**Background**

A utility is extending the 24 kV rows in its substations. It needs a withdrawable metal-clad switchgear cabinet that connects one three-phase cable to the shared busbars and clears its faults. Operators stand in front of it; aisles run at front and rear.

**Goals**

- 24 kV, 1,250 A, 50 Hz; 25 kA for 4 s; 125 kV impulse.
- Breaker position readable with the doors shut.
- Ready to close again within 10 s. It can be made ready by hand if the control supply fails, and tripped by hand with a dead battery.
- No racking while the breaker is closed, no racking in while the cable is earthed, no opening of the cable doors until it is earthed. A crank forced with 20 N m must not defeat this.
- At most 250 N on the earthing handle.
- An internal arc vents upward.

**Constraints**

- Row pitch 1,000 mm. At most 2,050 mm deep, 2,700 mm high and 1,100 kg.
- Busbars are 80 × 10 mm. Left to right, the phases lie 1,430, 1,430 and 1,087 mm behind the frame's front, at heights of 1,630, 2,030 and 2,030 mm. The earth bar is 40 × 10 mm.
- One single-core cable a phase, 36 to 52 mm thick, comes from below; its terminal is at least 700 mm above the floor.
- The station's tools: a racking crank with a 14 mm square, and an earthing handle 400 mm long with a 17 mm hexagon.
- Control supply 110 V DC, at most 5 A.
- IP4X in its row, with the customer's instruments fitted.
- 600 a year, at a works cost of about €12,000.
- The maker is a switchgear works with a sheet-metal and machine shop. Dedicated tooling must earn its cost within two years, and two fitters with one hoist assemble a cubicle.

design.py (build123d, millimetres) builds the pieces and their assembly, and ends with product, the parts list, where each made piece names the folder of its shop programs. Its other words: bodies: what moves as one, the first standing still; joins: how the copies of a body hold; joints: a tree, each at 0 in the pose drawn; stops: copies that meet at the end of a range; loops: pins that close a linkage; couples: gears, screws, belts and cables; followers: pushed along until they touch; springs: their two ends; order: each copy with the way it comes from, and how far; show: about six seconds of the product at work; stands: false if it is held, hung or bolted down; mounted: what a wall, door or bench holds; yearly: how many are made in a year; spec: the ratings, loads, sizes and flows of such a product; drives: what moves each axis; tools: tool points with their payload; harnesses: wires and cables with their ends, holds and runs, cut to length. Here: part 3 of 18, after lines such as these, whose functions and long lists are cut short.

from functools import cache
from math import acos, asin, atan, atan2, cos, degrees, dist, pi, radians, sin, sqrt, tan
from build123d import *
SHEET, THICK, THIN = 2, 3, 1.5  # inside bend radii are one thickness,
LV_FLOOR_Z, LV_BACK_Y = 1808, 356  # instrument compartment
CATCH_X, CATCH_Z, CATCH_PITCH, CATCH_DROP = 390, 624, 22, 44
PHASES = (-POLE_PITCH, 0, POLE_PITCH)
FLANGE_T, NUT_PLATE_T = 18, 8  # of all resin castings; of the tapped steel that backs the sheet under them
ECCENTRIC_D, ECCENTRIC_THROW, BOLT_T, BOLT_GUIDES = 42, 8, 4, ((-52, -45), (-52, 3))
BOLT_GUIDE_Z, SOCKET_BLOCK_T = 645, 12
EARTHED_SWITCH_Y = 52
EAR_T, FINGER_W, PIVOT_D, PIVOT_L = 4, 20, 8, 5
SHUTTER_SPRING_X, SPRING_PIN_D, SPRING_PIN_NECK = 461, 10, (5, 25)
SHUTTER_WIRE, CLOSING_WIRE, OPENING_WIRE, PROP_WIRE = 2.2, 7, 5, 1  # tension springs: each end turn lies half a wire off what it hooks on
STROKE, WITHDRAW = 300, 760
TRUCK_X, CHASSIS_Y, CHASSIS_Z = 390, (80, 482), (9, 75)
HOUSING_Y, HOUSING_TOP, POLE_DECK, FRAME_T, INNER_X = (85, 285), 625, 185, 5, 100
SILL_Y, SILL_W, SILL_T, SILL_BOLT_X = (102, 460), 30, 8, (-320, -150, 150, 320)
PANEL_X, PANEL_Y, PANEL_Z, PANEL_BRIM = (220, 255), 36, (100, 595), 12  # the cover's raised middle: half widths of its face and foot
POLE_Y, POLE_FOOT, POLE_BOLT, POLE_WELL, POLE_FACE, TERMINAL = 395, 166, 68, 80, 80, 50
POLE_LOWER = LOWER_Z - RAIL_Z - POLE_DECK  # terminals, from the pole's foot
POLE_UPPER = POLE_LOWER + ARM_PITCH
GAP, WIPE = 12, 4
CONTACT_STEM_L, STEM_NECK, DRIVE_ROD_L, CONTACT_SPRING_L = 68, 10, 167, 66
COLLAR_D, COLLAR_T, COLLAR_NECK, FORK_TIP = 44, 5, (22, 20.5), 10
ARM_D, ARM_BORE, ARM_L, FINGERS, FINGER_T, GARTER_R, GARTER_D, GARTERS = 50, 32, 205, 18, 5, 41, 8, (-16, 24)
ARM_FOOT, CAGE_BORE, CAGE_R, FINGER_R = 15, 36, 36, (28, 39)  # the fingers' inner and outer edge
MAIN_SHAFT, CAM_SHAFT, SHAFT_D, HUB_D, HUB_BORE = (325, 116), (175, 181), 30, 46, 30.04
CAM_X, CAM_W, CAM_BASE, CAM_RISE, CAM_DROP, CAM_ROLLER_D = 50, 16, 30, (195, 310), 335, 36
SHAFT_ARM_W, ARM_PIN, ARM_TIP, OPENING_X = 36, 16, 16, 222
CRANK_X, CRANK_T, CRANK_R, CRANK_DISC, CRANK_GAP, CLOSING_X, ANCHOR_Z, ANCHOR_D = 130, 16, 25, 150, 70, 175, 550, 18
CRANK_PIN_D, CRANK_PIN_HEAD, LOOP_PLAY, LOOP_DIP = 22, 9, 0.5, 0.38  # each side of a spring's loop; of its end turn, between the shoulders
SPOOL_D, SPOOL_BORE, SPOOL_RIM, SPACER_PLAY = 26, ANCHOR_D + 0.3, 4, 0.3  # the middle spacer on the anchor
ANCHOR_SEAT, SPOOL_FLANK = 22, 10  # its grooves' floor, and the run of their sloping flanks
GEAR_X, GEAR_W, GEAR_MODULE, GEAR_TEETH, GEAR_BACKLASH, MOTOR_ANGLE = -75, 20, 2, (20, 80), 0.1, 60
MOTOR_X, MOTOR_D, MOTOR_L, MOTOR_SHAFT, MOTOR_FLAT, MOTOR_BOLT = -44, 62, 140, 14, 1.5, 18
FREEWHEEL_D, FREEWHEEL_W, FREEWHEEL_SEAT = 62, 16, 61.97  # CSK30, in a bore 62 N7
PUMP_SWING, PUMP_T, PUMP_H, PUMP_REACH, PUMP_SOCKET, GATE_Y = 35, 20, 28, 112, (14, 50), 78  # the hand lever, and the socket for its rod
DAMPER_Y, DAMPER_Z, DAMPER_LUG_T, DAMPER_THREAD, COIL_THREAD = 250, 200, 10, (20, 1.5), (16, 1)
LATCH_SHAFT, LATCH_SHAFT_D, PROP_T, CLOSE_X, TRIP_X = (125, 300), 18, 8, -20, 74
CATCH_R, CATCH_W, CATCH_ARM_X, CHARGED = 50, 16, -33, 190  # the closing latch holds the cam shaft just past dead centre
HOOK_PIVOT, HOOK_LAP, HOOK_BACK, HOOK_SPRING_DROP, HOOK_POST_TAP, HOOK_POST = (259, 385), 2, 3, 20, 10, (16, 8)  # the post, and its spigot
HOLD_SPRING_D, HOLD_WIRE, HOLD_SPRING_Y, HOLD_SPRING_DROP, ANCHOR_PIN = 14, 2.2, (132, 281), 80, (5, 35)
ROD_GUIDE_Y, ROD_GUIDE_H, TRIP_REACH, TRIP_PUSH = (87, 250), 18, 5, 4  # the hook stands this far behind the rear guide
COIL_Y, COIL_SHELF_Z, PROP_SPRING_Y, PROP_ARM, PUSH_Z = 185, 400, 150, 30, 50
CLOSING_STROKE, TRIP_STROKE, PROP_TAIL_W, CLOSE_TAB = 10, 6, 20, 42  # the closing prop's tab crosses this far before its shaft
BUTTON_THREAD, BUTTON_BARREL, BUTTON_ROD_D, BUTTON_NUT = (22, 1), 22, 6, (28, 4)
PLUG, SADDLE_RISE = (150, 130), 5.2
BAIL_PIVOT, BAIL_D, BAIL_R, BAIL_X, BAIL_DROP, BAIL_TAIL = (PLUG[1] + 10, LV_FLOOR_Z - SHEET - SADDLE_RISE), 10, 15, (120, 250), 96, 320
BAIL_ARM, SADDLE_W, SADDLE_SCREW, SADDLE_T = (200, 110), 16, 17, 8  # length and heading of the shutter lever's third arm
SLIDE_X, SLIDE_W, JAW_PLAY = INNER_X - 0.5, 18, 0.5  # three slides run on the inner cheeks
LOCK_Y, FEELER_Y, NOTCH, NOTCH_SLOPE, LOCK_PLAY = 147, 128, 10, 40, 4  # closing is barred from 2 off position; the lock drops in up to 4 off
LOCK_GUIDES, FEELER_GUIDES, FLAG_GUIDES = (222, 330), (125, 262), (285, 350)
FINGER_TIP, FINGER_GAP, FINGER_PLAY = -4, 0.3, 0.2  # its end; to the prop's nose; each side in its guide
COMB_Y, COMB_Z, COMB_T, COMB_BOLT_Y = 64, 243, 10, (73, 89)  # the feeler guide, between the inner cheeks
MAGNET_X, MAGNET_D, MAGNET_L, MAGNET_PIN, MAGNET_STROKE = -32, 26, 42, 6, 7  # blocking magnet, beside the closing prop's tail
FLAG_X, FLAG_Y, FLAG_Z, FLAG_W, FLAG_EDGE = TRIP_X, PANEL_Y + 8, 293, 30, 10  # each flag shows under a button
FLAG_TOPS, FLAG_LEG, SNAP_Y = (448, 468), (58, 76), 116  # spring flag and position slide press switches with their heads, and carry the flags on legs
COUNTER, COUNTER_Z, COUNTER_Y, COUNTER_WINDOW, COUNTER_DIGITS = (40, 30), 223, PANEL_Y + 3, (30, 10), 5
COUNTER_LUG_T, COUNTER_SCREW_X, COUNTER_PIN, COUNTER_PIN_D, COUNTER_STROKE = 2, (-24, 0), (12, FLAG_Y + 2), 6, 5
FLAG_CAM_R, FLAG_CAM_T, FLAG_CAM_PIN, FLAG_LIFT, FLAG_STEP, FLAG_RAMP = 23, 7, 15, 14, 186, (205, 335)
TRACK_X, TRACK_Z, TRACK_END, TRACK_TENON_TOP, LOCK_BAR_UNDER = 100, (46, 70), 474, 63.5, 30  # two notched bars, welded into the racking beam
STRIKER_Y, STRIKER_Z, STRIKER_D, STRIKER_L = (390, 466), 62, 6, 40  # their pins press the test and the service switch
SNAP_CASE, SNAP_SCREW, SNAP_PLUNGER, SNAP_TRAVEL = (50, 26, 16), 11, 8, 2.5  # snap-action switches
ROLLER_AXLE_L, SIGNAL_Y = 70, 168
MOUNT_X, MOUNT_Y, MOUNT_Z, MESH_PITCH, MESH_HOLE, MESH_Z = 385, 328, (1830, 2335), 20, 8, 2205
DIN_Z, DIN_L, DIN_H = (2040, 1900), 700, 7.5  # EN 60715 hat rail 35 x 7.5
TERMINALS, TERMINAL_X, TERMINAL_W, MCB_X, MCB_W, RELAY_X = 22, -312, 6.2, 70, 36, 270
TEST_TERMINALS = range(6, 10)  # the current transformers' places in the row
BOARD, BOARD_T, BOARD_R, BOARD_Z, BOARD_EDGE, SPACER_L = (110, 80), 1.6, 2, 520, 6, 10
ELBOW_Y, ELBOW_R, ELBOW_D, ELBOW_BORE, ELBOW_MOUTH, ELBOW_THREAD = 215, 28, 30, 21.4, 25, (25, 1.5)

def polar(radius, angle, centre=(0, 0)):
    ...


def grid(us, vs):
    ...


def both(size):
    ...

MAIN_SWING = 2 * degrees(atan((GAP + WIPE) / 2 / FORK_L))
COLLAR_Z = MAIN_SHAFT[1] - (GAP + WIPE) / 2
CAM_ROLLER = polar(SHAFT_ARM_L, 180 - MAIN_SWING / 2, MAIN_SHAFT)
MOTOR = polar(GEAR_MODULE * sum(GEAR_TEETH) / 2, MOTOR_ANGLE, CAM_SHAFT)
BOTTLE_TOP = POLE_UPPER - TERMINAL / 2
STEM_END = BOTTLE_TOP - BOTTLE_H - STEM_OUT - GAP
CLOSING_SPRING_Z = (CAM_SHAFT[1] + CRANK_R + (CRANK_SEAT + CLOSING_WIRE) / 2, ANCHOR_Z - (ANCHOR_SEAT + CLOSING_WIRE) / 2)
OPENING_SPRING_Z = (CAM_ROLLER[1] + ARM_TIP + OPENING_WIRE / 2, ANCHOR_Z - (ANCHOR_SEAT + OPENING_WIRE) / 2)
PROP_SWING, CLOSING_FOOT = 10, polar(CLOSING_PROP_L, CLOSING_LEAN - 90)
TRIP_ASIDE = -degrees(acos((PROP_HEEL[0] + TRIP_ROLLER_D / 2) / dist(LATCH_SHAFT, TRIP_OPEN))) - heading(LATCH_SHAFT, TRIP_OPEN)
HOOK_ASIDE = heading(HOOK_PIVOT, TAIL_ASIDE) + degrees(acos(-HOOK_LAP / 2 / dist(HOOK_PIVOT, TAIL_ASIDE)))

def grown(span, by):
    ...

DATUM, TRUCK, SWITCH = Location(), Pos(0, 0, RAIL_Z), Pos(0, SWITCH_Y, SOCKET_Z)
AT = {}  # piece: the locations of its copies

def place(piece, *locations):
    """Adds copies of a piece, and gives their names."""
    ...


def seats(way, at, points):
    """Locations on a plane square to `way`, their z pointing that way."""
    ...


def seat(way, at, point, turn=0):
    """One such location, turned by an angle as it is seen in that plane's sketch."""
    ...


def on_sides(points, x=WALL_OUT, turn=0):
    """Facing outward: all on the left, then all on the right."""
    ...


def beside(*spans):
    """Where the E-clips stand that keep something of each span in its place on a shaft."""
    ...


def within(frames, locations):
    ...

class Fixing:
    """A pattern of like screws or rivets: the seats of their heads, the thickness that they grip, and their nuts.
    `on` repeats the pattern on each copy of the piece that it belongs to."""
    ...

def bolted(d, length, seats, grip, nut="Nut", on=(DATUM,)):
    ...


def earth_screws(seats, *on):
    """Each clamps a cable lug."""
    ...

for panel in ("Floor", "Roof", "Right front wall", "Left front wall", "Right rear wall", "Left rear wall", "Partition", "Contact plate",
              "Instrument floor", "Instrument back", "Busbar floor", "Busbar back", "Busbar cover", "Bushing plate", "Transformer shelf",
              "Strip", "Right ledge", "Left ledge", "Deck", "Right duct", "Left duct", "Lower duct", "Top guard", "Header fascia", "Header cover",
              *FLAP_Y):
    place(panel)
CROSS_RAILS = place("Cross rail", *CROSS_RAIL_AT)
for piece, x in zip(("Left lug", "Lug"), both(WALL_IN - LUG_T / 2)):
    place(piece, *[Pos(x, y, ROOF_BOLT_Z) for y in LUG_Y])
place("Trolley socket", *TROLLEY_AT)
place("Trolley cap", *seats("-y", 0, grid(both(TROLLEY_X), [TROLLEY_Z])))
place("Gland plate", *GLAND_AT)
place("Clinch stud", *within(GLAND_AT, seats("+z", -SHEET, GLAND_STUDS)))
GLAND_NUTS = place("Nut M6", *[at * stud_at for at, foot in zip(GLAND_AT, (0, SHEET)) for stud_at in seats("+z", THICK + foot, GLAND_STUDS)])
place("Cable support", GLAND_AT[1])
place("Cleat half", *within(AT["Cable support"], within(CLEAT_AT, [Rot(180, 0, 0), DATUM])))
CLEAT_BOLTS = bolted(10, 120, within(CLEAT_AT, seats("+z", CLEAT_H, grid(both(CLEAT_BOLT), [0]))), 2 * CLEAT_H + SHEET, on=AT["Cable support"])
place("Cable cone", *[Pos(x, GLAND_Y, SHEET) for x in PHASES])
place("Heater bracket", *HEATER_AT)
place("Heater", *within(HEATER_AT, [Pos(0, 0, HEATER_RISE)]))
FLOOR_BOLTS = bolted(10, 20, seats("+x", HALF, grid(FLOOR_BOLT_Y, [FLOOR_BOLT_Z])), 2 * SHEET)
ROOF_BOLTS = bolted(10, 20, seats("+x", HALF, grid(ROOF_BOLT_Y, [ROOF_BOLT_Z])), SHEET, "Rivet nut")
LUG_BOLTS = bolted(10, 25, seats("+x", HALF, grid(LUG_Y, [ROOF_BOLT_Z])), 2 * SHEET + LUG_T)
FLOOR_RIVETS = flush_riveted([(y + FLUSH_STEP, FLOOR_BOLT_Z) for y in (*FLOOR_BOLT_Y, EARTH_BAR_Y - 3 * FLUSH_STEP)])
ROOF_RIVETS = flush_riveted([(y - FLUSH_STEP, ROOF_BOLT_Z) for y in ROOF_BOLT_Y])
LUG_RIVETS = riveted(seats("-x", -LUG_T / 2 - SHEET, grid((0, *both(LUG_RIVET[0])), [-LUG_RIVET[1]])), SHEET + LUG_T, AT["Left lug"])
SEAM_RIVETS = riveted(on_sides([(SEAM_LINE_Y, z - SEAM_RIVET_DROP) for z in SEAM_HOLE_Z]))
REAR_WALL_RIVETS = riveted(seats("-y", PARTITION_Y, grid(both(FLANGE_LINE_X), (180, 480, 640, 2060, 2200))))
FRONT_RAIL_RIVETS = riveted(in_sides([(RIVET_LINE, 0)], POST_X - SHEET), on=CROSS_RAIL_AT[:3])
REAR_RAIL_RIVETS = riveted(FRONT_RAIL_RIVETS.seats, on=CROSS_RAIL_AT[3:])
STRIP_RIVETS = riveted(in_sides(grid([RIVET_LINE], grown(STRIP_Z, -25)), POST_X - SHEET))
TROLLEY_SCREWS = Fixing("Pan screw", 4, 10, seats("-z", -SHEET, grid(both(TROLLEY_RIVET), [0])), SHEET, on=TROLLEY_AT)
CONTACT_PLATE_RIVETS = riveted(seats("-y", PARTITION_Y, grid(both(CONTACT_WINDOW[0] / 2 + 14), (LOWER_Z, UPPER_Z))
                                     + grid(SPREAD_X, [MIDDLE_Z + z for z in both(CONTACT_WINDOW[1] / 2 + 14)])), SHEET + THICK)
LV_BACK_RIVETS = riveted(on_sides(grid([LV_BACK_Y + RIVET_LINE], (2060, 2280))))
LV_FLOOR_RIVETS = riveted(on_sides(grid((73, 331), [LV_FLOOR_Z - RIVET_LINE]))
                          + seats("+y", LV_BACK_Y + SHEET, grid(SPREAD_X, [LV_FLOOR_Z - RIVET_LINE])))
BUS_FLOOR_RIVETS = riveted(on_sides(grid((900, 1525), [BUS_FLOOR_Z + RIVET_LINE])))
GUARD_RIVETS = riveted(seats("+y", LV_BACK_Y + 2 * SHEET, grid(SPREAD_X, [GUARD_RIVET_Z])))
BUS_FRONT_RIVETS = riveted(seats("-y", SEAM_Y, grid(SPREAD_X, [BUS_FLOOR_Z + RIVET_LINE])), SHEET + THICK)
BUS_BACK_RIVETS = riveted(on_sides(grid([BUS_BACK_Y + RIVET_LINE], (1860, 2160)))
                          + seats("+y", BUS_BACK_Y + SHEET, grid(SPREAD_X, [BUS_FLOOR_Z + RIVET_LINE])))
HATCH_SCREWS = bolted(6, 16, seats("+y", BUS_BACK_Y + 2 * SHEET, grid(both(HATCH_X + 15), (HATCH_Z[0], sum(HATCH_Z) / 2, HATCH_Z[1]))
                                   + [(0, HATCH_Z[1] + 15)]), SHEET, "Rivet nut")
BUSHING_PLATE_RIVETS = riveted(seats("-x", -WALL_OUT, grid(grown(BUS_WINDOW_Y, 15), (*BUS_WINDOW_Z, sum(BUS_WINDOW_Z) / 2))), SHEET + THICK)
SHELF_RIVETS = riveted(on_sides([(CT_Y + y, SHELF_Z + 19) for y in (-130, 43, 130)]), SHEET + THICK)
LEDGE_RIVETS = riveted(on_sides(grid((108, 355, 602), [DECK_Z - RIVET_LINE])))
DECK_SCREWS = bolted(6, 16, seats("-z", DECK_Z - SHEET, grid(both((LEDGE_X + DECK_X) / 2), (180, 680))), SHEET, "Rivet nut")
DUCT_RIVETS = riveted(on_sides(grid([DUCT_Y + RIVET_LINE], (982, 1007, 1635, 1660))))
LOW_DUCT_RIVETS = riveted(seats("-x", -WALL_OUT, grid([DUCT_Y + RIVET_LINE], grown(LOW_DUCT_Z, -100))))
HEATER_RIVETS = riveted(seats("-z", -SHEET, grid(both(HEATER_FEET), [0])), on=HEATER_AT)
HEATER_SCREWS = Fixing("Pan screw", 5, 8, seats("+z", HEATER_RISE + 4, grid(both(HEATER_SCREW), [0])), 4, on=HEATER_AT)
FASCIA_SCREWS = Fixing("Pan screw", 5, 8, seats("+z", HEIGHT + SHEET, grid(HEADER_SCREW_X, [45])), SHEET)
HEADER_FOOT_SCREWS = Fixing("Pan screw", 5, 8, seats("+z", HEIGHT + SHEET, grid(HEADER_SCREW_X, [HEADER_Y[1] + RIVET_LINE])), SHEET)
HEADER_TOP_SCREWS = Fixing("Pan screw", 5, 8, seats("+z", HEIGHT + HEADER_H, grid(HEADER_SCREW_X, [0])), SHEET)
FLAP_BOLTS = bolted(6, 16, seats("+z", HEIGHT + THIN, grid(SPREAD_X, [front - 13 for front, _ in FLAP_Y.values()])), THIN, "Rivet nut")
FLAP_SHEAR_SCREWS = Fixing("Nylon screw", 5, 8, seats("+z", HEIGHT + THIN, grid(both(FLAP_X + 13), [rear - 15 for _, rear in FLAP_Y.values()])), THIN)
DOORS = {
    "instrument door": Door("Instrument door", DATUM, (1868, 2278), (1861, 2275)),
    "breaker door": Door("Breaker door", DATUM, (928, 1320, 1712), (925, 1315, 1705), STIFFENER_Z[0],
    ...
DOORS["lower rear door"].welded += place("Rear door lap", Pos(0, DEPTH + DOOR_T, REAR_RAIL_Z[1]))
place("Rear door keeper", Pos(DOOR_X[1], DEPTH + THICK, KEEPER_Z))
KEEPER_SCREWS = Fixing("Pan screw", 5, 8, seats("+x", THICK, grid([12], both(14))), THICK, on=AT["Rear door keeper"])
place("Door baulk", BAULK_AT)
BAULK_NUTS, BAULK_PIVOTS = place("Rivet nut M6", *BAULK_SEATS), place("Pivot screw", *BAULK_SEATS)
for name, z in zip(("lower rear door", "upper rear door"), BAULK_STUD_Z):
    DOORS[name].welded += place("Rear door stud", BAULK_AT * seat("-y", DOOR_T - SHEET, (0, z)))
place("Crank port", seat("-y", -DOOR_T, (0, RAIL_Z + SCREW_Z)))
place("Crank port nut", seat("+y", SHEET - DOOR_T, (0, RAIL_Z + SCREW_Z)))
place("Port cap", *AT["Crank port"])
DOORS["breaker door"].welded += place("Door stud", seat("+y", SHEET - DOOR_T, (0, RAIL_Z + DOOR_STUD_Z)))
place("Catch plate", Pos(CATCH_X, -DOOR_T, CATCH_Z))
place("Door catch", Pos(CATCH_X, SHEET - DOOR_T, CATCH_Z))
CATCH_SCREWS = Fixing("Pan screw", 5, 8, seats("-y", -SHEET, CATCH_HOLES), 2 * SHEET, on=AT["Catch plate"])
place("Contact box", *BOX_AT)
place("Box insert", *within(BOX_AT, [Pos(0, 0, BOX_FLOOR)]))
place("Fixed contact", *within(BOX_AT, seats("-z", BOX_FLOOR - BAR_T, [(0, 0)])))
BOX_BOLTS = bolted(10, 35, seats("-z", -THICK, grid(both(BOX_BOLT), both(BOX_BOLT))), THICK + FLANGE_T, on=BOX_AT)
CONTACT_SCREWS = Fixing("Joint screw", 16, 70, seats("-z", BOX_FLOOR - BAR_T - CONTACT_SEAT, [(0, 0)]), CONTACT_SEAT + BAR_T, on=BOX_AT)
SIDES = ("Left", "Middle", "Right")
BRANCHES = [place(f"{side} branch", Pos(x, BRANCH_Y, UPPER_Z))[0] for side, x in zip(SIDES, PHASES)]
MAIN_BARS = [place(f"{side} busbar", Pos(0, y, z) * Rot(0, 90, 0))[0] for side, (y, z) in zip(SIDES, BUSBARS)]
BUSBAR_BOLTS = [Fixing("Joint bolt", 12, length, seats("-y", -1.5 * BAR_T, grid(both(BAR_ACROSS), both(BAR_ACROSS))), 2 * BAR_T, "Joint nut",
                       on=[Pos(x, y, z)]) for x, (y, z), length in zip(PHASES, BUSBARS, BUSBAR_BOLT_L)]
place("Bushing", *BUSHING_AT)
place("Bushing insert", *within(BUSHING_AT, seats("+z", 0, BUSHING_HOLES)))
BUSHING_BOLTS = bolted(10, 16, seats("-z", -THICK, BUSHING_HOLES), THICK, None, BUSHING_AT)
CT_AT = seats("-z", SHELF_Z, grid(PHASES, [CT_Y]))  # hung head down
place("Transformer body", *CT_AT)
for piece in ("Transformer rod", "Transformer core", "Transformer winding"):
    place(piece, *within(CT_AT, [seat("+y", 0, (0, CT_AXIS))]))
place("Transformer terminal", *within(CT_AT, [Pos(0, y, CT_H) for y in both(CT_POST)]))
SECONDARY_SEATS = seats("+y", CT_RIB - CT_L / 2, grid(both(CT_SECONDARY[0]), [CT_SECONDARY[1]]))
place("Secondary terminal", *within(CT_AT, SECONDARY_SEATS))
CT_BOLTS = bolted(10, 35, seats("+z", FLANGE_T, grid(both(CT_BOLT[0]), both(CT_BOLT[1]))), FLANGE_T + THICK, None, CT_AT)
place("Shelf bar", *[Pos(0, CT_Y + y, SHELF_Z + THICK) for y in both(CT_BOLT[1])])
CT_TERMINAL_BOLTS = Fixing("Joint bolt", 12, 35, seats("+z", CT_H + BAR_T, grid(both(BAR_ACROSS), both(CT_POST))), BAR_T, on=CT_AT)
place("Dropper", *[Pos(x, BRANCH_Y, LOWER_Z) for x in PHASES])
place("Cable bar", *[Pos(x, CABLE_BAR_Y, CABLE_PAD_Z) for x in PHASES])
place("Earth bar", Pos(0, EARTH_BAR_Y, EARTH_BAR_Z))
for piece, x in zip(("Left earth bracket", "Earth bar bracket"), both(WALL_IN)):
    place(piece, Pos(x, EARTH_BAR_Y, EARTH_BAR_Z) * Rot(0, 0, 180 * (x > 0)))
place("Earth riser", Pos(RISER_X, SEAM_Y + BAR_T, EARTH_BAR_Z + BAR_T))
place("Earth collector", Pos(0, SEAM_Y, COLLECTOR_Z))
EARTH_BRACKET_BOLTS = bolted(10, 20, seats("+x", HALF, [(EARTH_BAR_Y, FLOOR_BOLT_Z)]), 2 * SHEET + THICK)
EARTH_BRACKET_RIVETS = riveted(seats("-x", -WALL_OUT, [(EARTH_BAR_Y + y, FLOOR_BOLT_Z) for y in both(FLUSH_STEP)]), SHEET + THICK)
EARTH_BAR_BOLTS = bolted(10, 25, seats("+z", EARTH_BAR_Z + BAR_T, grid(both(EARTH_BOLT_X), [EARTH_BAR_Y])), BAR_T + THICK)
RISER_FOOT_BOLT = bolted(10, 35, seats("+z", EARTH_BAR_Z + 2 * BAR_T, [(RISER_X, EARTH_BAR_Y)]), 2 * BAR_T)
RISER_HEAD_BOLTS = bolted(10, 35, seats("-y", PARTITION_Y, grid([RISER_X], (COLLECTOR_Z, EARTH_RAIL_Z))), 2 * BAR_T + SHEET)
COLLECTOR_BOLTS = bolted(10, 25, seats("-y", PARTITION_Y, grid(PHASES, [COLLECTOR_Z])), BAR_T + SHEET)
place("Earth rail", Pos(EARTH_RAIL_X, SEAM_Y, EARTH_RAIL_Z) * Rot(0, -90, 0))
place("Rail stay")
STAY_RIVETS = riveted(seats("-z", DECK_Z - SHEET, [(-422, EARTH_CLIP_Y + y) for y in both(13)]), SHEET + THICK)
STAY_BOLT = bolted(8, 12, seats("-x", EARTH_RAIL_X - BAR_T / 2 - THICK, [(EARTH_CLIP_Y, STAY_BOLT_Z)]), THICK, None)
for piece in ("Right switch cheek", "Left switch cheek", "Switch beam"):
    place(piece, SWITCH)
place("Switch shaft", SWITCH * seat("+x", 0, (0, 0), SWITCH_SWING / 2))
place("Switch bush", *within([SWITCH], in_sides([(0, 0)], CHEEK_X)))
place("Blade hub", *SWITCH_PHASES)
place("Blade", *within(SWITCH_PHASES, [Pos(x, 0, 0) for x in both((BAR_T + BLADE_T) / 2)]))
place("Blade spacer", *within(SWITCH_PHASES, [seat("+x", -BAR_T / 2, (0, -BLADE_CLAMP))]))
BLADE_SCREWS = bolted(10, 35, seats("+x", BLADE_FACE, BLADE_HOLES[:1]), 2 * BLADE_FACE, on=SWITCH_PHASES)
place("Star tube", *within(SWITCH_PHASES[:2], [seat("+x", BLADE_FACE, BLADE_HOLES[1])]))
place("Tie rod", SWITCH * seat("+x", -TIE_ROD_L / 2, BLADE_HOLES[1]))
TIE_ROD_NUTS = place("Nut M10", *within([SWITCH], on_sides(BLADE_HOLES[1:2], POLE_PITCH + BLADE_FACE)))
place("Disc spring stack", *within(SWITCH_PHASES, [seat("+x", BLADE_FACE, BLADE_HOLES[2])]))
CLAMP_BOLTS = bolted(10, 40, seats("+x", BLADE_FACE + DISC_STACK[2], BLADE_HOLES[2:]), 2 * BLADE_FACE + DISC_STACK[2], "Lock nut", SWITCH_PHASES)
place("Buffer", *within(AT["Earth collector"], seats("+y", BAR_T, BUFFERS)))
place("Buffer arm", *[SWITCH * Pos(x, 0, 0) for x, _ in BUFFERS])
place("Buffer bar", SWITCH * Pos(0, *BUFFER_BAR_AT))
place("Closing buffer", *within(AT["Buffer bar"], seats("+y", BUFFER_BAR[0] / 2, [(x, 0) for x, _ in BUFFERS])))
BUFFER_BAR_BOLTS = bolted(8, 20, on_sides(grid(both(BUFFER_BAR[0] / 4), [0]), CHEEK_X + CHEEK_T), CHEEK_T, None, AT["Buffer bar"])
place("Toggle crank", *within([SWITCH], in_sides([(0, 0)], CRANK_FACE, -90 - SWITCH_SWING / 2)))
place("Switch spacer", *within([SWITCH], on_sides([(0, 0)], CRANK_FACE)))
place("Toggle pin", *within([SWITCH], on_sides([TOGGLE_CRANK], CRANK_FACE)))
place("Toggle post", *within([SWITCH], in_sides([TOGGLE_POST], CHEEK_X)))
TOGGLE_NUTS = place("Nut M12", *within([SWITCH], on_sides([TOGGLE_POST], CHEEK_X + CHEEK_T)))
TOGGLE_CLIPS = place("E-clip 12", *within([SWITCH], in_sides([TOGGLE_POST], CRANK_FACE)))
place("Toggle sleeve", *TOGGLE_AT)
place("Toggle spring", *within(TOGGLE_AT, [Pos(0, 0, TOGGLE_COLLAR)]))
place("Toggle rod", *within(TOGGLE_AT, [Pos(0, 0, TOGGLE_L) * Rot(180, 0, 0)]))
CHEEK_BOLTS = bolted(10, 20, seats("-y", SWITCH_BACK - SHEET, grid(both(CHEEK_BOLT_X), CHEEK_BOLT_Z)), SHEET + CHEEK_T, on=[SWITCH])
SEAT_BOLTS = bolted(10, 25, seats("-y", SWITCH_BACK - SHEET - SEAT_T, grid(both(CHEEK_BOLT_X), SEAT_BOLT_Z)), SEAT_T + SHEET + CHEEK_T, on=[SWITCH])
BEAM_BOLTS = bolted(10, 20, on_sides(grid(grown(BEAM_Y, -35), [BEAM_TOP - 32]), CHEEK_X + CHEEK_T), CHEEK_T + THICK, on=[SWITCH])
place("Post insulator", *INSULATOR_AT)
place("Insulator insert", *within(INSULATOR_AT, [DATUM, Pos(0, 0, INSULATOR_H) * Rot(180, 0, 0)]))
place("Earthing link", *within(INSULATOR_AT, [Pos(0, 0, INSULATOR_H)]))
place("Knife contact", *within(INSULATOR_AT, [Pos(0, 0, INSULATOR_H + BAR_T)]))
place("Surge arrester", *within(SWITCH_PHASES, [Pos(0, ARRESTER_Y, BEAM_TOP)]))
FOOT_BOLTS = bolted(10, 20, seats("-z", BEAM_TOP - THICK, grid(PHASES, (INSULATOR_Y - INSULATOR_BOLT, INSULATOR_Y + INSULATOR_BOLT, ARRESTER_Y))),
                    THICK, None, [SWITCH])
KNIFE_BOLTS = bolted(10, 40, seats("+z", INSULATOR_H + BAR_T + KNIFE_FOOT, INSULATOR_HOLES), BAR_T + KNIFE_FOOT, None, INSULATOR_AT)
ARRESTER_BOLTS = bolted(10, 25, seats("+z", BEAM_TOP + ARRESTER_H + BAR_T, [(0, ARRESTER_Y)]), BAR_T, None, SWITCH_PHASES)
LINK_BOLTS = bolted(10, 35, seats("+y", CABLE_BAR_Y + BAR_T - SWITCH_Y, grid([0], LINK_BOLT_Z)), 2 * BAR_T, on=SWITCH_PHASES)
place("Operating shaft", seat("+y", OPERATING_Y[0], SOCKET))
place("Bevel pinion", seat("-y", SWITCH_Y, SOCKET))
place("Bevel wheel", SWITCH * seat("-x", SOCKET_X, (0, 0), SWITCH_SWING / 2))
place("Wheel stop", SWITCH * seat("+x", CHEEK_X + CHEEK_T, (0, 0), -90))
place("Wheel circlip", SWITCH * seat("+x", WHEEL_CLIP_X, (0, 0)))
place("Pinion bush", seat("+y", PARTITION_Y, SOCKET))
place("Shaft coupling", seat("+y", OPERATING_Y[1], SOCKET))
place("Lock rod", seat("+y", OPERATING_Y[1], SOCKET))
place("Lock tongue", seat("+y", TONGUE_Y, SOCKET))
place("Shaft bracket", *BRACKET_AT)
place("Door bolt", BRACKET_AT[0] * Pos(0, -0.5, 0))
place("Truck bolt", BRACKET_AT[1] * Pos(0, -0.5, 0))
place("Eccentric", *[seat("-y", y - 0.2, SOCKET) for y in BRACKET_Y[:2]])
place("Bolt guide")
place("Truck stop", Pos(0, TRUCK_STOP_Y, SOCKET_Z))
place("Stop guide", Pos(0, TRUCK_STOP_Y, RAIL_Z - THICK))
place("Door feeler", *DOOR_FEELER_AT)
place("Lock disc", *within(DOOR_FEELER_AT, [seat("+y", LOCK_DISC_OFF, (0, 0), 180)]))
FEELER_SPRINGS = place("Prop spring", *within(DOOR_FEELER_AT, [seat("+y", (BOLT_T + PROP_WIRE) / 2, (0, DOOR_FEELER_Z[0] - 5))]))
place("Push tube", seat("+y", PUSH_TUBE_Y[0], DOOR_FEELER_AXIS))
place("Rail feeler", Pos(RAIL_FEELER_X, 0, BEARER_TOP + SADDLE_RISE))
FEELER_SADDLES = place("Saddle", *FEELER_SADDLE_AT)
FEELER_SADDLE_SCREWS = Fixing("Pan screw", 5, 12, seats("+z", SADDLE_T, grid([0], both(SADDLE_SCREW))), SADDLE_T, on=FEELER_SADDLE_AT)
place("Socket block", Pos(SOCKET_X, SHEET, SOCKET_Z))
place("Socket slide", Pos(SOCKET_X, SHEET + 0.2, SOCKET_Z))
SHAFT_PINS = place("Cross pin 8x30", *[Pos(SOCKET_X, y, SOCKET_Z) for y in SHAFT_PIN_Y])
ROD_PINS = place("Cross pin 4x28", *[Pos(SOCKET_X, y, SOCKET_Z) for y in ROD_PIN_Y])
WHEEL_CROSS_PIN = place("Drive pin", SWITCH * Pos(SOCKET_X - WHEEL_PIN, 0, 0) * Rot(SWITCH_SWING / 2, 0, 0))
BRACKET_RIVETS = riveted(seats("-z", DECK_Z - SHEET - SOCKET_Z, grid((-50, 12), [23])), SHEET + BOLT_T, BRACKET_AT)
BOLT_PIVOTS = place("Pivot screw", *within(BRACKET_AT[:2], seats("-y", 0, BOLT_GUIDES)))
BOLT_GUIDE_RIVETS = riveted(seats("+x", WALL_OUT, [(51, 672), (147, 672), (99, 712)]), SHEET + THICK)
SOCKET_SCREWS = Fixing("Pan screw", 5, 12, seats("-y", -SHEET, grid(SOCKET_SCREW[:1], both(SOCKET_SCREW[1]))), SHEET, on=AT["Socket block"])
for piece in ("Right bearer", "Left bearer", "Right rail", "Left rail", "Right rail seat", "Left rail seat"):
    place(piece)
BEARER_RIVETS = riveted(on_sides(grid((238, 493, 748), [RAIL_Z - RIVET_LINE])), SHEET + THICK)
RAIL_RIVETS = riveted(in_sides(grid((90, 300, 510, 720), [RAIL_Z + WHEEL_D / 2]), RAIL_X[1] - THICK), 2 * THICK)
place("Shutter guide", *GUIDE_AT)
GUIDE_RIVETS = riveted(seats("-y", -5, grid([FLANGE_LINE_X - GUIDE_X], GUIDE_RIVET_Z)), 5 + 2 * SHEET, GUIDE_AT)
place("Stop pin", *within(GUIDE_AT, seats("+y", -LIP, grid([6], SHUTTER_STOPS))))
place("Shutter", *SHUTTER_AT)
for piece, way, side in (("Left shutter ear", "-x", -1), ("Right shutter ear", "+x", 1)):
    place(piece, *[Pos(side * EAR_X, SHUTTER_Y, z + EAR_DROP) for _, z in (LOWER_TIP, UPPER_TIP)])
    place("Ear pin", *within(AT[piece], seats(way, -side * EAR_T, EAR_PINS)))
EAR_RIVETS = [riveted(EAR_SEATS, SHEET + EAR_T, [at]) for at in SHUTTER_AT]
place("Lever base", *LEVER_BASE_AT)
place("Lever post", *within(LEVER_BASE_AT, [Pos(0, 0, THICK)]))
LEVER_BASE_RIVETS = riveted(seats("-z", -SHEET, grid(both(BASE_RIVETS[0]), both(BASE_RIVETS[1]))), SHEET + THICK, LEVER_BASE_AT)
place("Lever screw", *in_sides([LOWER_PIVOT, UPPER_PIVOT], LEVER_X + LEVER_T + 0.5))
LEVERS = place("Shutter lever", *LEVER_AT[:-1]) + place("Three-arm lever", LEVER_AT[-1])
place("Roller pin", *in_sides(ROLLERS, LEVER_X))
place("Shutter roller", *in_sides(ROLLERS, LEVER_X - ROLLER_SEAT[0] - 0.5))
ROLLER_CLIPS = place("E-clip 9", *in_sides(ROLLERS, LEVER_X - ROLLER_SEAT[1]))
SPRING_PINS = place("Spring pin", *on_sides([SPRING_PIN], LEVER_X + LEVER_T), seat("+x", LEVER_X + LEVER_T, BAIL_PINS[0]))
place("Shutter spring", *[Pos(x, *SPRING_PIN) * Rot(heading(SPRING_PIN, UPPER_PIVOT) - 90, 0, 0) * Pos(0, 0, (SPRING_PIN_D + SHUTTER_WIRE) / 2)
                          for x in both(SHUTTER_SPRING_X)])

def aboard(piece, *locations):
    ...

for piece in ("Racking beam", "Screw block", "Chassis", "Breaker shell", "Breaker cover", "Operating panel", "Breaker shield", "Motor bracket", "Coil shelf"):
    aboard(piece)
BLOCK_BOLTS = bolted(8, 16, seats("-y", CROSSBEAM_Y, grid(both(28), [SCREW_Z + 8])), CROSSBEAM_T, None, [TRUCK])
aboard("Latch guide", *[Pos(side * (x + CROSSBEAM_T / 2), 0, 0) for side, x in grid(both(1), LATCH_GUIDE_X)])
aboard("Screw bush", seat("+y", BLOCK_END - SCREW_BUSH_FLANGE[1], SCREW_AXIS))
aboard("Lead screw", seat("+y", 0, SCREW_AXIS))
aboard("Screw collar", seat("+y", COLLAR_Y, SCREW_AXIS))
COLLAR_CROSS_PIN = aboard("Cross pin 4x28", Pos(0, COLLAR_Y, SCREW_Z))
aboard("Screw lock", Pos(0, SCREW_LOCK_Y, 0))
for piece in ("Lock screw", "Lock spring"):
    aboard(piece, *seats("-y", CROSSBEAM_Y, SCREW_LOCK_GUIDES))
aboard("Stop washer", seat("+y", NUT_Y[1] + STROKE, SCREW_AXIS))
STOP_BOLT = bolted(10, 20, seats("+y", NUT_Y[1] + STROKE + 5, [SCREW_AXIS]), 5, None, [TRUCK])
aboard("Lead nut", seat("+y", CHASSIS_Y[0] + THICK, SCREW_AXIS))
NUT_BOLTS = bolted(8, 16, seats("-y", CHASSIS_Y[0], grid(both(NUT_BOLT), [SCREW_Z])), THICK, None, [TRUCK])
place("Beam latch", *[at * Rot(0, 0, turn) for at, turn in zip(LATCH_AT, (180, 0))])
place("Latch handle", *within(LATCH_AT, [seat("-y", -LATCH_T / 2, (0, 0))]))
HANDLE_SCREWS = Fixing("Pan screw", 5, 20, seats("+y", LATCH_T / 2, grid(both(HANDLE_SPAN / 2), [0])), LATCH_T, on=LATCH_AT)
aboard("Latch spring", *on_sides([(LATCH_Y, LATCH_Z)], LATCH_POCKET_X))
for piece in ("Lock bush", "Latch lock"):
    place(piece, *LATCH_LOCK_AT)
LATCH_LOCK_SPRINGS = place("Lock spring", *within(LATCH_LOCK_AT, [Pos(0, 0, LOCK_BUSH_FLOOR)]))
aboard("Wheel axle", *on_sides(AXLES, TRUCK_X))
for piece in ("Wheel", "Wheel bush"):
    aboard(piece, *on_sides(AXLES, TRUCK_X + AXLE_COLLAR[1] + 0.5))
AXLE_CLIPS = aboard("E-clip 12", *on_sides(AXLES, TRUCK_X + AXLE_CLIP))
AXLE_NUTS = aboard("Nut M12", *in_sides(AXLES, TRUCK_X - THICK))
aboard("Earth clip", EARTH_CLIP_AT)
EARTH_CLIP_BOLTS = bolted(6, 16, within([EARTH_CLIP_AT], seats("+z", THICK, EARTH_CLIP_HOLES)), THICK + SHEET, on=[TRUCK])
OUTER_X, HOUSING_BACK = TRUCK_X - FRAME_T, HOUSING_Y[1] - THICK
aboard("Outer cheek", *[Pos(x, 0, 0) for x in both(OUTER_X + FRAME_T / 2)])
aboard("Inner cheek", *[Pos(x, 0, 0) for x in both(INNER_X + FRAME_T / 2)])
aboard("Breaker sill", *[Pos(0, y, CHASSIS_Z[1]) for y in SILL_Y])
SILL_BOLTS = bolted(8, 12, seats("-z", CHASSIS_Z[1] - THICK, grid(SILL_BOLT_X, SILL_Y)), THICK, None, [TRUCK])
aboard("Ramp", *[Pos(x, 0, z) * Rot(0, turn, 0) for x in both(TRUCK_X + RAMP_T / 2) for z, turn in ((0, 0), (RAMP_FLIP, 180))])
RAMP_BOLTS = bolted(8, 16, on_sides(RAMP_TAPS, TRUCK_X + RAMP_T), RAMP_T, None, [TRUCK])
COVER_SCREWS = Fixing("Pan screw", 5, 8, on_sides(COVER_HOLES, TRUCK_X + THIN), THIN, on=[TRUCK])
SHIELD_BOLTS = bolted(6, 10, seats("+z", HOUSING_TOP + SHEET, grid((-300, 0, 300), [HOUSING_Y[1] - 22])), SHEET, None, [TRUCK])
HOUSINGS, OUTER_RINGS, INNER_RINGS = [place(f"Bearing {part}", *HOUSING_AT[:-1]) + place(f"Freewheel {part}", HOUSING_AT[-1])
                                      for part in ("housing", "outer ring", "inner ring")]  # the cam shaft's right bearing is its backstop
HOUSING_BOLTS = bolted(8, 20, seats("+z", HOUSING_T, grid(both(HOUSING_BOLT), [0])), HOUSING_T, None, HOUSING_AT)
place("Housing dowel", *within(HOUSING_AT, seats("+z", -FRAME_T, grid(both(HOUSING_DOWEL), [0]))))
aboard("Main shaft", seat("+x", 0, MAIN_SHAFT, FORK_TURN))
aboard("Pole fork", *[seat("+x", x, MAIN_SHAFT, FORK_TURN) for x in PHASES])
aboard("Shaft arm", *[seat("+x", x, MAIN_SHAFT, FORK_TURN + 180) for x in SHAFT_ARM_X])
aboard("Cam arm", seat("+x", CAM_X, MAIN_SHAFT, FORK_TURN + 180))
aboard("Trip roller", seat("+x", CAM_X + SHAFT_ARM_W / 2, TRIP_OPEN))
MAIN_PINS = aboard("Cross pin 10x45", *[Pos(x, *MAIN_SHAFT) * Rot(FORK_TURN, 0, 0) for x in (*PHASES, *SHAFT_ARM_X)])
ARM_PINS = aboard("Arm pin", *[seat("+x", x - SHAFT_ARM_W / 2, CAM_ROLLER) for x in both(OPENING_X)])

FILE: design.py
ARM_PINS += aboard("Roller axle", seat("-x", SLIDE_X, CAM_ROLLER))
aboard("Cam roller", seat("+x", CAM_X, CAM_ROLLER))

CAM_HUB, CATCH_TURN = -29, CHARGED - 180  # the cam's cross pin, from its middle
aboard("Cam shaft", seat("+x", 0, CAM_SHAFT))
aboard("Cam", seat("+x", CAM_X, CAM_SHAFT))
aboard("Catch arm", seat("+x", CATCH_ARM_X, CAM_SHAFT))
aboard("Spring crank", *on_sides([CAM_SHAFT], CRANK_X + CRANK_T / 2, 90))
aboard("Crank pin", *on_sides([polar(CRANK_R, 90, CAM_SHAFT)], CRANK_X + CRANK_T))
CAM_PIN_X = (FLAG_CAM_PIN - SLIDE_X, CATCH_ARM_X, CAM_X + CAM_HUB)
CAM_PINS = aboard("Cross pin 8x45", *[Pos(x, *CAM_SHAFT) for x in CAM_PIN_X],
                  *[Pos(x, *CAM_SHAFT) * Rot(90, 0, 0) for x in both(CRANK_X + CRANK_T / 2)])
aboard("Charging gear", seat("+x", GEAR_X, CAM_SHAFT, MOTOR_ANGLE + 180 / GEAR_TEETH[1]))
aboard("Charging lever", seat("+x", 0, CAM_SHAFT, 180 + PUMP_SWING / 2))
PUMP_RINGS, GEAR_RINGS = [[aboard(f"Freewheel {ring} ring", seat("+x", x, CAM_SHAFT))[0] for ring in ("outer", "inner")] for x in (-FREEWHEEL_W / 2, GEAR_X)]
aboard("Lever gate")
GATE_BOLTS = bolted(6, 10, seats("+z", CHASSIS_Z[1] + SILL_T + BOLT_T, grid(both(12), SILL_Y[:1])), BOLT_T, None, [TRUCK])
aboard("Charging pinion", seat("+x", GEAR_X, MOTOR, MOTOR_ANGLE + 180))
aboard("Charging motor", seat("-x", MOTOR_X, MOTOR))
aboard("Charging motor shaft", seat("-x", MOTOR_X, MOTOR, MOTOR_ANGLE + 180))
MOTOR_SCREWS = Fixing("Pan screw", 5, 12, seats("-x", MOTOR_X - 4, [(MOTOR[0] + y, MOTOR[1] + z) for y, z in grid(both(MOTOR_BOLT), both(MOTOR_BOLT))]),
                      4, on=[TRUCK])
MOTOR_BRACKET_BOLTS = bolted(8, 12, seats("+y", HOUSING_Y[1], [(MOTOR_X + 22, MOTOR[1] + z) for z in both(22)]), THICK, None, [TRUCK])
aboard("Spring anchor", seat("+x", 0, (CAM_SHAFT[0], ANCHOR_Z)))
ANCHOR_GROOVES = beside(both(TRUCK_X))
ANCHOR_CLIPS = aboard("E-clip 12", *[seat("+x", x, (CAM_SHAFT[0], ANCHOR_Z)) for x in ANCHOR_GROOVES])
CLOSING_LOOP, OPENING_LOOP = [grown((x, x), wire_d / 2 + LOOP_PLAY) for x, wire_d in ((CLOSING_X, CLOSING_WIRE), (OPENING_X, OPENING_WIRE))]
SPOOL_X = grown((CLOSING_LOOP[0], OPENING_LOOP[1]), SPOOL_FLANK + SPOOL_RIM)
ANCHOR_SPACERS = {"Inner anchor spacer": grown((INNER_X + FRAME_T, SPOOL_X[0]), -SPACER_PLAY), "Middle anchor spacer": SPOOL_X,
                  "Outer anchor spacer": grown((SPOOL_X[1], OUTER_X), -SPACER_PLAY)}
for piece, (start, _) in ANCHOR_SPACERS.items():
    aboard(piece, *on_sides([(CAM_SHAFT[0], ANCHOR_Z)], start))
aboard("Closing spring", *[Pos(x, CAM_SHAFT[0], CLOSING_SPRING_Z[0]) for x in both(CLOSING_X)])
aboard("Opening spring", *[Pos(x, CAM_SHAFT[0], OPENING_SPRING_Z[0]) for x in both(OPENING_X)])
aboard("Damper lug", *[Pos(x, DAMPER_Y, DAMPER_Z) for x in both(OPENING_X)])
DAMPER_TIP = MAIN_SHAFT[1] + (MAIN_SHAFT[0] - DAMPER_Y + 4) * tan(radians(MAIN_SWING / 2)) + ARM_TIP / cos(radians(MAIN_SWING / 2))
aboard("Damper", *[Pos(x, DAMPER_Y, DAMPER_TIP) for x in both(OPENING_X)])
PROP_AT = [TRUCK * Pos(x, *LATCH_SHAFT) for x in (CLOSE_X, TRIP_X)]
PROP_TOP = LATCH_SHAFT[1] + PROP_ARM
PROP_SPRING_L = COIL_SHELF_Z - PROP_TOP - PROP_WIRE
PROP_CLIP_X = beside(both(INNER_X + FRAME_T))
LATCH_SPACERS = {f"{side} latch spacer": grown(span, -0.2) for side, span in zip(SIDES, (
    (-INNER_X, CLOSE_X - PROP_T / 2), (CLOSE_X + PROP_T / 2, TRIP_X - PROP_T / 2), (TRIP_X + PROP_T / 2, INNER_X)))}
for piece, (start, _) in LATCH_SPACERS.items():
    aboard(piece, seat("+x", start, LATCH_SHAFT))
aboard("Latch shaft", seat("+x", 0, LATCH_SHAFT))
PROP_CLIPS = aboard("E-clip 12", *[seat("+x", x, LATCH_SHAFT) for x in PROP_CLIP_X])
place("Closing prop", PROP_AT[0])
place("Closing roller", PROP_AT[0] * seat("-x", -PROP_T / 2, CLOSING_FOOT))
place("Trip prop", PROP_AT[1] * Rot(-TRIP_ASIDE, 0, 0))
HOLD_SPRING_AT, TRIP_ROD_AT = (TRIP_X, LATCH_SHAFT[1] - HOLD_SPRING_DROP), (TRIP_X, LATCH_SHAFT[1] + PUSH_Z)
aboard("Hold spring", seat("+y", HOLD_SPRING_Y[0], HOLD_SPRING_AT))
HOOK_POST_L, HOOK_THROAT = INNER_X - TRIP_X - PIVOT_L / 2, HOOK_LAP / 2 + 0.5
aboard("Trip hook", Pos(TRIP_X, *HOOK_PIVOT) * Rot(HOOK_ASIDE, 0, 0))
aboard("Hook post", seat("-x", INNER_X, HOOK_PIVOT))
HOOK_SCREW = aboard("Pivot screw", seat("-x", INNER_X - HOOK_POST_L, HOOK_PIVOT))
HOOK_SPRING = (HOOK_PIVOT[0] + HOOK_THROAT + HOOK_SPRING_DROP * tan(radians(HOOK_ASIDE)) - PROP_WIRE / 2, HOOK_PIVOT[1] - HOOK_SPRING_DROP)
HOOK_ANCHOR = (HOOK_SPRING[0] - PROP_SPRING_L - (PROP_WIRE + ANCHOR_PIN[0]) / 2, HOOK_SPRING[1])
aboard("Anchor pin", seat("-x", INNER_X + FRAME_T, HOOK_ANCHOR))
aboard("Rod guide", *[Pos(TRIP_X, y, TRIP_ROD_AT[1]) for y in ROD_GUIDE_Y])
BUTTONS = {"Close button": LATCH_SHAFT[0] - CLOSE_TAB - PROP_T, "Trip button": ROD_GUIDE_Y[1] + FRAME_T + TRIP_REACH}  # y of what each pushes
BUTTON_HOLES = grid(both(TRIP_X), TRIP_ROD_AT[1:])
BUTTON_AT = seats("-y", PANEL_Y, BUTTON_HOLES)
for piece, at in zip(BUTTONS, BUTTON_AT):
    aboard(piece, at)
    aboard("Button body", at)
    aboard("Button nut", at * Pos(0, 0, -THIN - BUTTON_NUT[1]))
COIL_AT = [Pos(x, COIL_Y, COIL_SHELF_Z + FRAME_T) for x in (CLOSE_X, TRIP_X)]
aboard("Release coil", *COIL_AT)
PLUNGERS = aboard("Release plunger", COIL_AT[0]) + aboard("Trip plunger", COIL_AT[1])
LATCH_SPRINGS = aboard("Prop spring", Pos(CLOSE_X, PROP_SPRING_Y, PROP_TOP + PROP_WIRE / 2), seat("-y", HOOK_SPRING[0], (TRIP_X, HOOK_SPRING[1])))

# ---------------------------------------------------------------- truck: flags, racking interlocks and their switches
for piece in ("Feeler bar", "Lock bar", "Position slide", "Slide jaw", "Feeler", "Spring flag"):
    aboard(piece)
aboard("Striker pin", *[seat(way, side * (TRACK_X - FRAME_T), (y, STRIKER_Z)) for way, side, y in zip(("-x", "+x"), both(1), STRIKER_Y)])
RIGHT_GUIDES, LEFT_GUIDES = grid([LOCK_Y], LOCK_GUIDES), grid([FEELER_Y], FEELER_GUIDES) + grid([CAM_SHAFT[0]], FLAG_GUIDES)
SLIDE_PIVOTS = aboard("Pivot screw", *seats("-x", INNER_X, RIGHT_GUIDES), *seats("+x", -INNER_X, LEFT_GUIDES))
aboard("Feeler guide")
COMB_BOLTS = bolted(6, 16, on_sides(grid(COMB_BOLT_Y, [COMB_Z]), INNER_X + FRAME_T), FRAME_T, None, [TRUCK])
for piece in ("Counter", "Counter plunger"):
    aboard(piece, Pos(FLAG_X, 0, COUNTER_Z))

COUNTER_SCREWS = Fixing("Pan screw", 4, 10, seats("-y", COMB_Y - COUNTER_LUG_T, grid(COUNTER_SCREW_X, [COMB_Z - COUNTER_Z])), COUNTER_LUG_T, on=AT["Counter"])
MAGNET = (LATCH_SHAFT[0] + PROP_TAIL_W / 2 + FINGER_GAP + MAGNET_PIN / 2, LATCH_SHAFT[1] + PUSH_Z + 6)
aboard("Magnet lug")
BLOCKING_MAGNET = [aboard(piece, seat("-x", MAGNET_X, MAGNET))[0] for piece in ("Blocking magnet", "Blocking plunger")]
aboard("Flag cam", seat("+x", -SLIDE_X, CAM_SHAFT))
SNAP_REACH = SNAP_CASE[1] / 2 + SNAP_PLUNGER - SNAP_TRAVEL  # from a switch's screws to its pressed plunger
SNAP_X = TRACK_X + SNAP_CASE[0] / 2 + 3
SNAP_SWITCHES = {  # place, what presses it, and whether it is pressed as drawn
    "test switch": (seat("-z", CHASSIS_Z[1] - THICK, (-SNAP_X, STRIKER_Y[0] + STRIKER_D / 2 + SNAP_REACH)), "Striker pin-1", True),
    "service switch": (seat("-z", CHASSIS_Z[1] - THICK, (SNAP_X, STRIKER_Y[1] - STROKE - STRIKER_D / 2 - SNAP_REACH), 180), "Striker pin-2", False),
    "motor switch": (seat("+x", -INNER_X, (SNAP_Y, FLAG_TOPS[0] + SNAP_REACH), 180), "Spring flag-1", True),
    "auxiliary switch": (seat("-x", INNER_X, (SNAP_Y, FLAG_TOPS[1] + SNAP_REACH), 0), "Position slide-1", True),
    "signal switch": (seat("-x", INNER_X, (SIGNAL_Y, FLAG_TOPS[1] + SNAP_REACH), 0), "Position slide-1", True),
}
SNAP_AT = [at for at, _, _ in SNAP_SWITCHES.values()]
TRUCK_SWITCHES = aboard("Snap switch", *SNAP_AT)
aboard("Snap switch plunger", *[at * Pos(0, -SNAP_TRAVEL * pressed, 0) for at, _, pressed in SNAP_SWITCHES.values()])
SNAP_SCREWS = Fixing("Pan screw", 4, 20, within(SNAP_AT, seats("+z", SNAP_CASE[2], grid(both(SNAP_SCREW), [0]))), SNAP_CASE[2], on=[TRUCK])
EARTHED_AT = seat("+z", BOLT_GUIDE_Z + THICK, (CATCH_X - 10 - SNAP_REACH, EARTHED_SWITCH_Y), -90)  # in the cubicle, pressed by the door bolt
EARTHED_SWITCH = place("Snap switch", EARTHED_AT) + place("Snap switch plunger", EARTHED_AT)
EARTHED_SCREWS = Fixing("Pan screw", 4, 20, seats("+z", SNAP_CASE[2], grid(both(SNAP_SCREW), [0])), SNAP_CASE[2], on=[EARTHED_AT])

# ---------------------------------------------------------------- truck: poles, arms and tulips
POLE_AT = [TRUCK * Pos(x, POLE_Y, POLE_DECK) for x in PHASES]
ROD_FOOT = STEM_END - CONTACT_STEM_L - DRIVE_ROD_L
COLLAR_UNDER = COLLAR_Z + FORK_TIP - POLE_DECK
WASHER_UNDER = COLLAR_UNDER - COLLAR_NECK[1] - COLLAR_T
for piece, location in {
    "Pole": DATUM,
    "Pole seat": Pos(0, 0, -THICK - NUT_PLATE_T),
    "Upper terminal": Pos(0, 0, POLE_UPPER),
    "Lower terminal": Pos(0, 0, POLE_LOWER),
    "Contact band": Pos(0, 0, POLE_LOWER - TERMINAL / 2),
    "Stem sleeve": Pos(0, 0, POLE_LOWER + TERMINAL / 2),
    "Interrupter bottle": Pos(0, 0, BOTTLE_TOP) * Rot(180, 0, 0),
    "Interrupter stem": Pos(0, 0, BOTTLE_TOP - GAP) * Rot(180, 0, 0),
    "Contact stem": Pos(0, 0, STEM_END),
    "Drive rod": Pos(0, 0, ROD_FOOT),
    "Rod foot": Pos(0, 0, ROD_FOOT),
    "Contact spring": Pos(0, 0, COLLAR_UNDER + COLLAR_T),
    "Spring collar": Pos(0, 0, COLLAR_UNDER),
    "Rod washer": Pos(0, 0, WASHER_UNDER),
}.items():
    place(piece, *within(POLE_AT, [location]))
ROD_NUTS = place("Nut M12", *within(POLE_AT, seats("-z", WASHER_UNDER, [(0, 0)])))
BOTTLE_SCREWS = Fixing("Joint screw", 12, 55, seats("+z", BOTTLE_TOP + 34, [(0, 0)]), 34, on=POLE_AT)
POLE_HOLES = grid(both(POLE_BOLT), both(POLE_BOLT))
POLE_BOLTS = bolted(10, 35, seats("+z", FLANGE_T, POLE_HOLES), FLANGE_T + THICK, None, POLE_AT)
ARM_AT = within(POLE_AT, seats("+y", POLE_FACE, [(0, POLE_LOWER), (0, POLE_UPPER)]))
TULIP_AT = within(ARM_AT, [Pos(0, 0, ARM_L)])
place("Contact arm", *ARM_AT)
place("Arm sleeve", *ARM_AT)
place("Spout seal", *ARM_AT)
place("Tulip cage", *TULIP_AT)
place("Tulip finger", *within(TULIP_AT, [Rot(0, 0, 360 * k / FINGERS) for k in range(FINGERS)]))
place("Garter spring", *within(TULIP_AT, [Pos(0, 0, z) for z in GARTERS]))
ARM_SCREWS = Fixing("Joint screw", 12, 40, seats("+z", ARM_FOOT, [(0, 0)]), ARM_FOOT, on=ARM_AT)

# ---------------------------------------------------------------- instrument compartment
place("Mounting plate")
MOUNT_SCREWS = Fixing("Pan screw", 5, 8, seats("-y", LV_BACK_Y - SHEET, grid(both(MOUNT_X + 20), grown(MOUNT_Z, -40))), SHEET)
DIN_AT = seats("-y", MOUNT_Y, grid([0], DIN_Z))
place("Device rail", *DIN_AT)
DIN_SCREWS = Fixing("Pan screw", 5, 6, seats("+z", 1, grid((-325, 0, 325), [0])), 1, on=DIN_AT)
UPPER_DEVICES = (place("Miniature breaker", *[DIN_AT[0] * Pos(MCB_X + MCB_W * k, 0, DIN_H) for k in range(3)])
                 + place("Protection relay", DIN_AT[0] * Pos(RELAY_X, 0, DIN_H)))
LOWER_DEVICES = [place("Test terminal" if k in TEST_TERMINALS else "Rail terminal", DIN_AT[1] * Pos(TERMINAL_X + TERMINAL_W * k, 0, DIN_H))[0]
                 for k in range(TERMINALS)]
PLUG_AT = seat("-z", LV_FLOOR_Z - SHEET, PLUG)
place("Control socket", PLUG_AT)
place("Control plug", PLUG_AT * Pos(0, 0, 28))
PLUG_SCREWS = Fixing("Pan screw", 5, 8, seats("+z", 4, grid(both(74), both(20))), 4, on=[PLUG_AT])
place("Plug latch", Pos(0, *BAIL_PIVOT))
SADDLE_AT = seats("-z", LV_FLOOR_Z - SHEET, grid(grown((BAIL_X[1], SHUTTER_SPRING_X), 1 - BAIL_R - SADDLE_W / 2), BAIL_PIVOT[:1]))
SADDLES = place("Saddle", *SADDLE_AT)
SADDLE_SCREWS = Fixing("Pan screw", 5, 12, seats("+z", SADDLE_T, grid([0], both(SADDLE_SCREW))), SADDLE_T, on=SADDLE_AT)

# ---------------------------------------------------------------- control board, grommets and cable ties
BOARD_HOLES = grid(*[both(size / 2 - BOARD_EDGE) for size in BOARD])
BOARD_AT = seat("-y", HOUSING_BACK - SPACER_L, (0, BOARD_Z))
aboard("Control board", BOARD_AT)
aboard("Board spacer", *within([BOARD_AT], seats("+z", -SPACER_L, BOARD_HOLES)))
BOARD_SCREWS = Fixing("Pan screw", 4, 6, seats("+z", BOARD_T, BOARD_HOLES), BOARD_T, on=[TRUCK * BOARD_AT])
aboard("Conduit elbow", Pos(0, ELBOW_Y, HOUSING_TOP))
POST_EARTHS = [door.earth_screw for door in DOORS.values()]
TRUCK_EARTH = earth_screws(seats("-y", HOUSING_BACK, [(75, HOUSING_TOP - 35)]), TRUCK)
PANEL_EARTH = earth_screws([seat("-y", MOUNT_Y, (-110, 1935)), seat("+z", LV_FLOOR_Z, (-90, 150))])
CT_SCREWS = earth_screws(within(SECONDARY_SEATS, [Rot(180, 0, 0)]), *CT_AT)
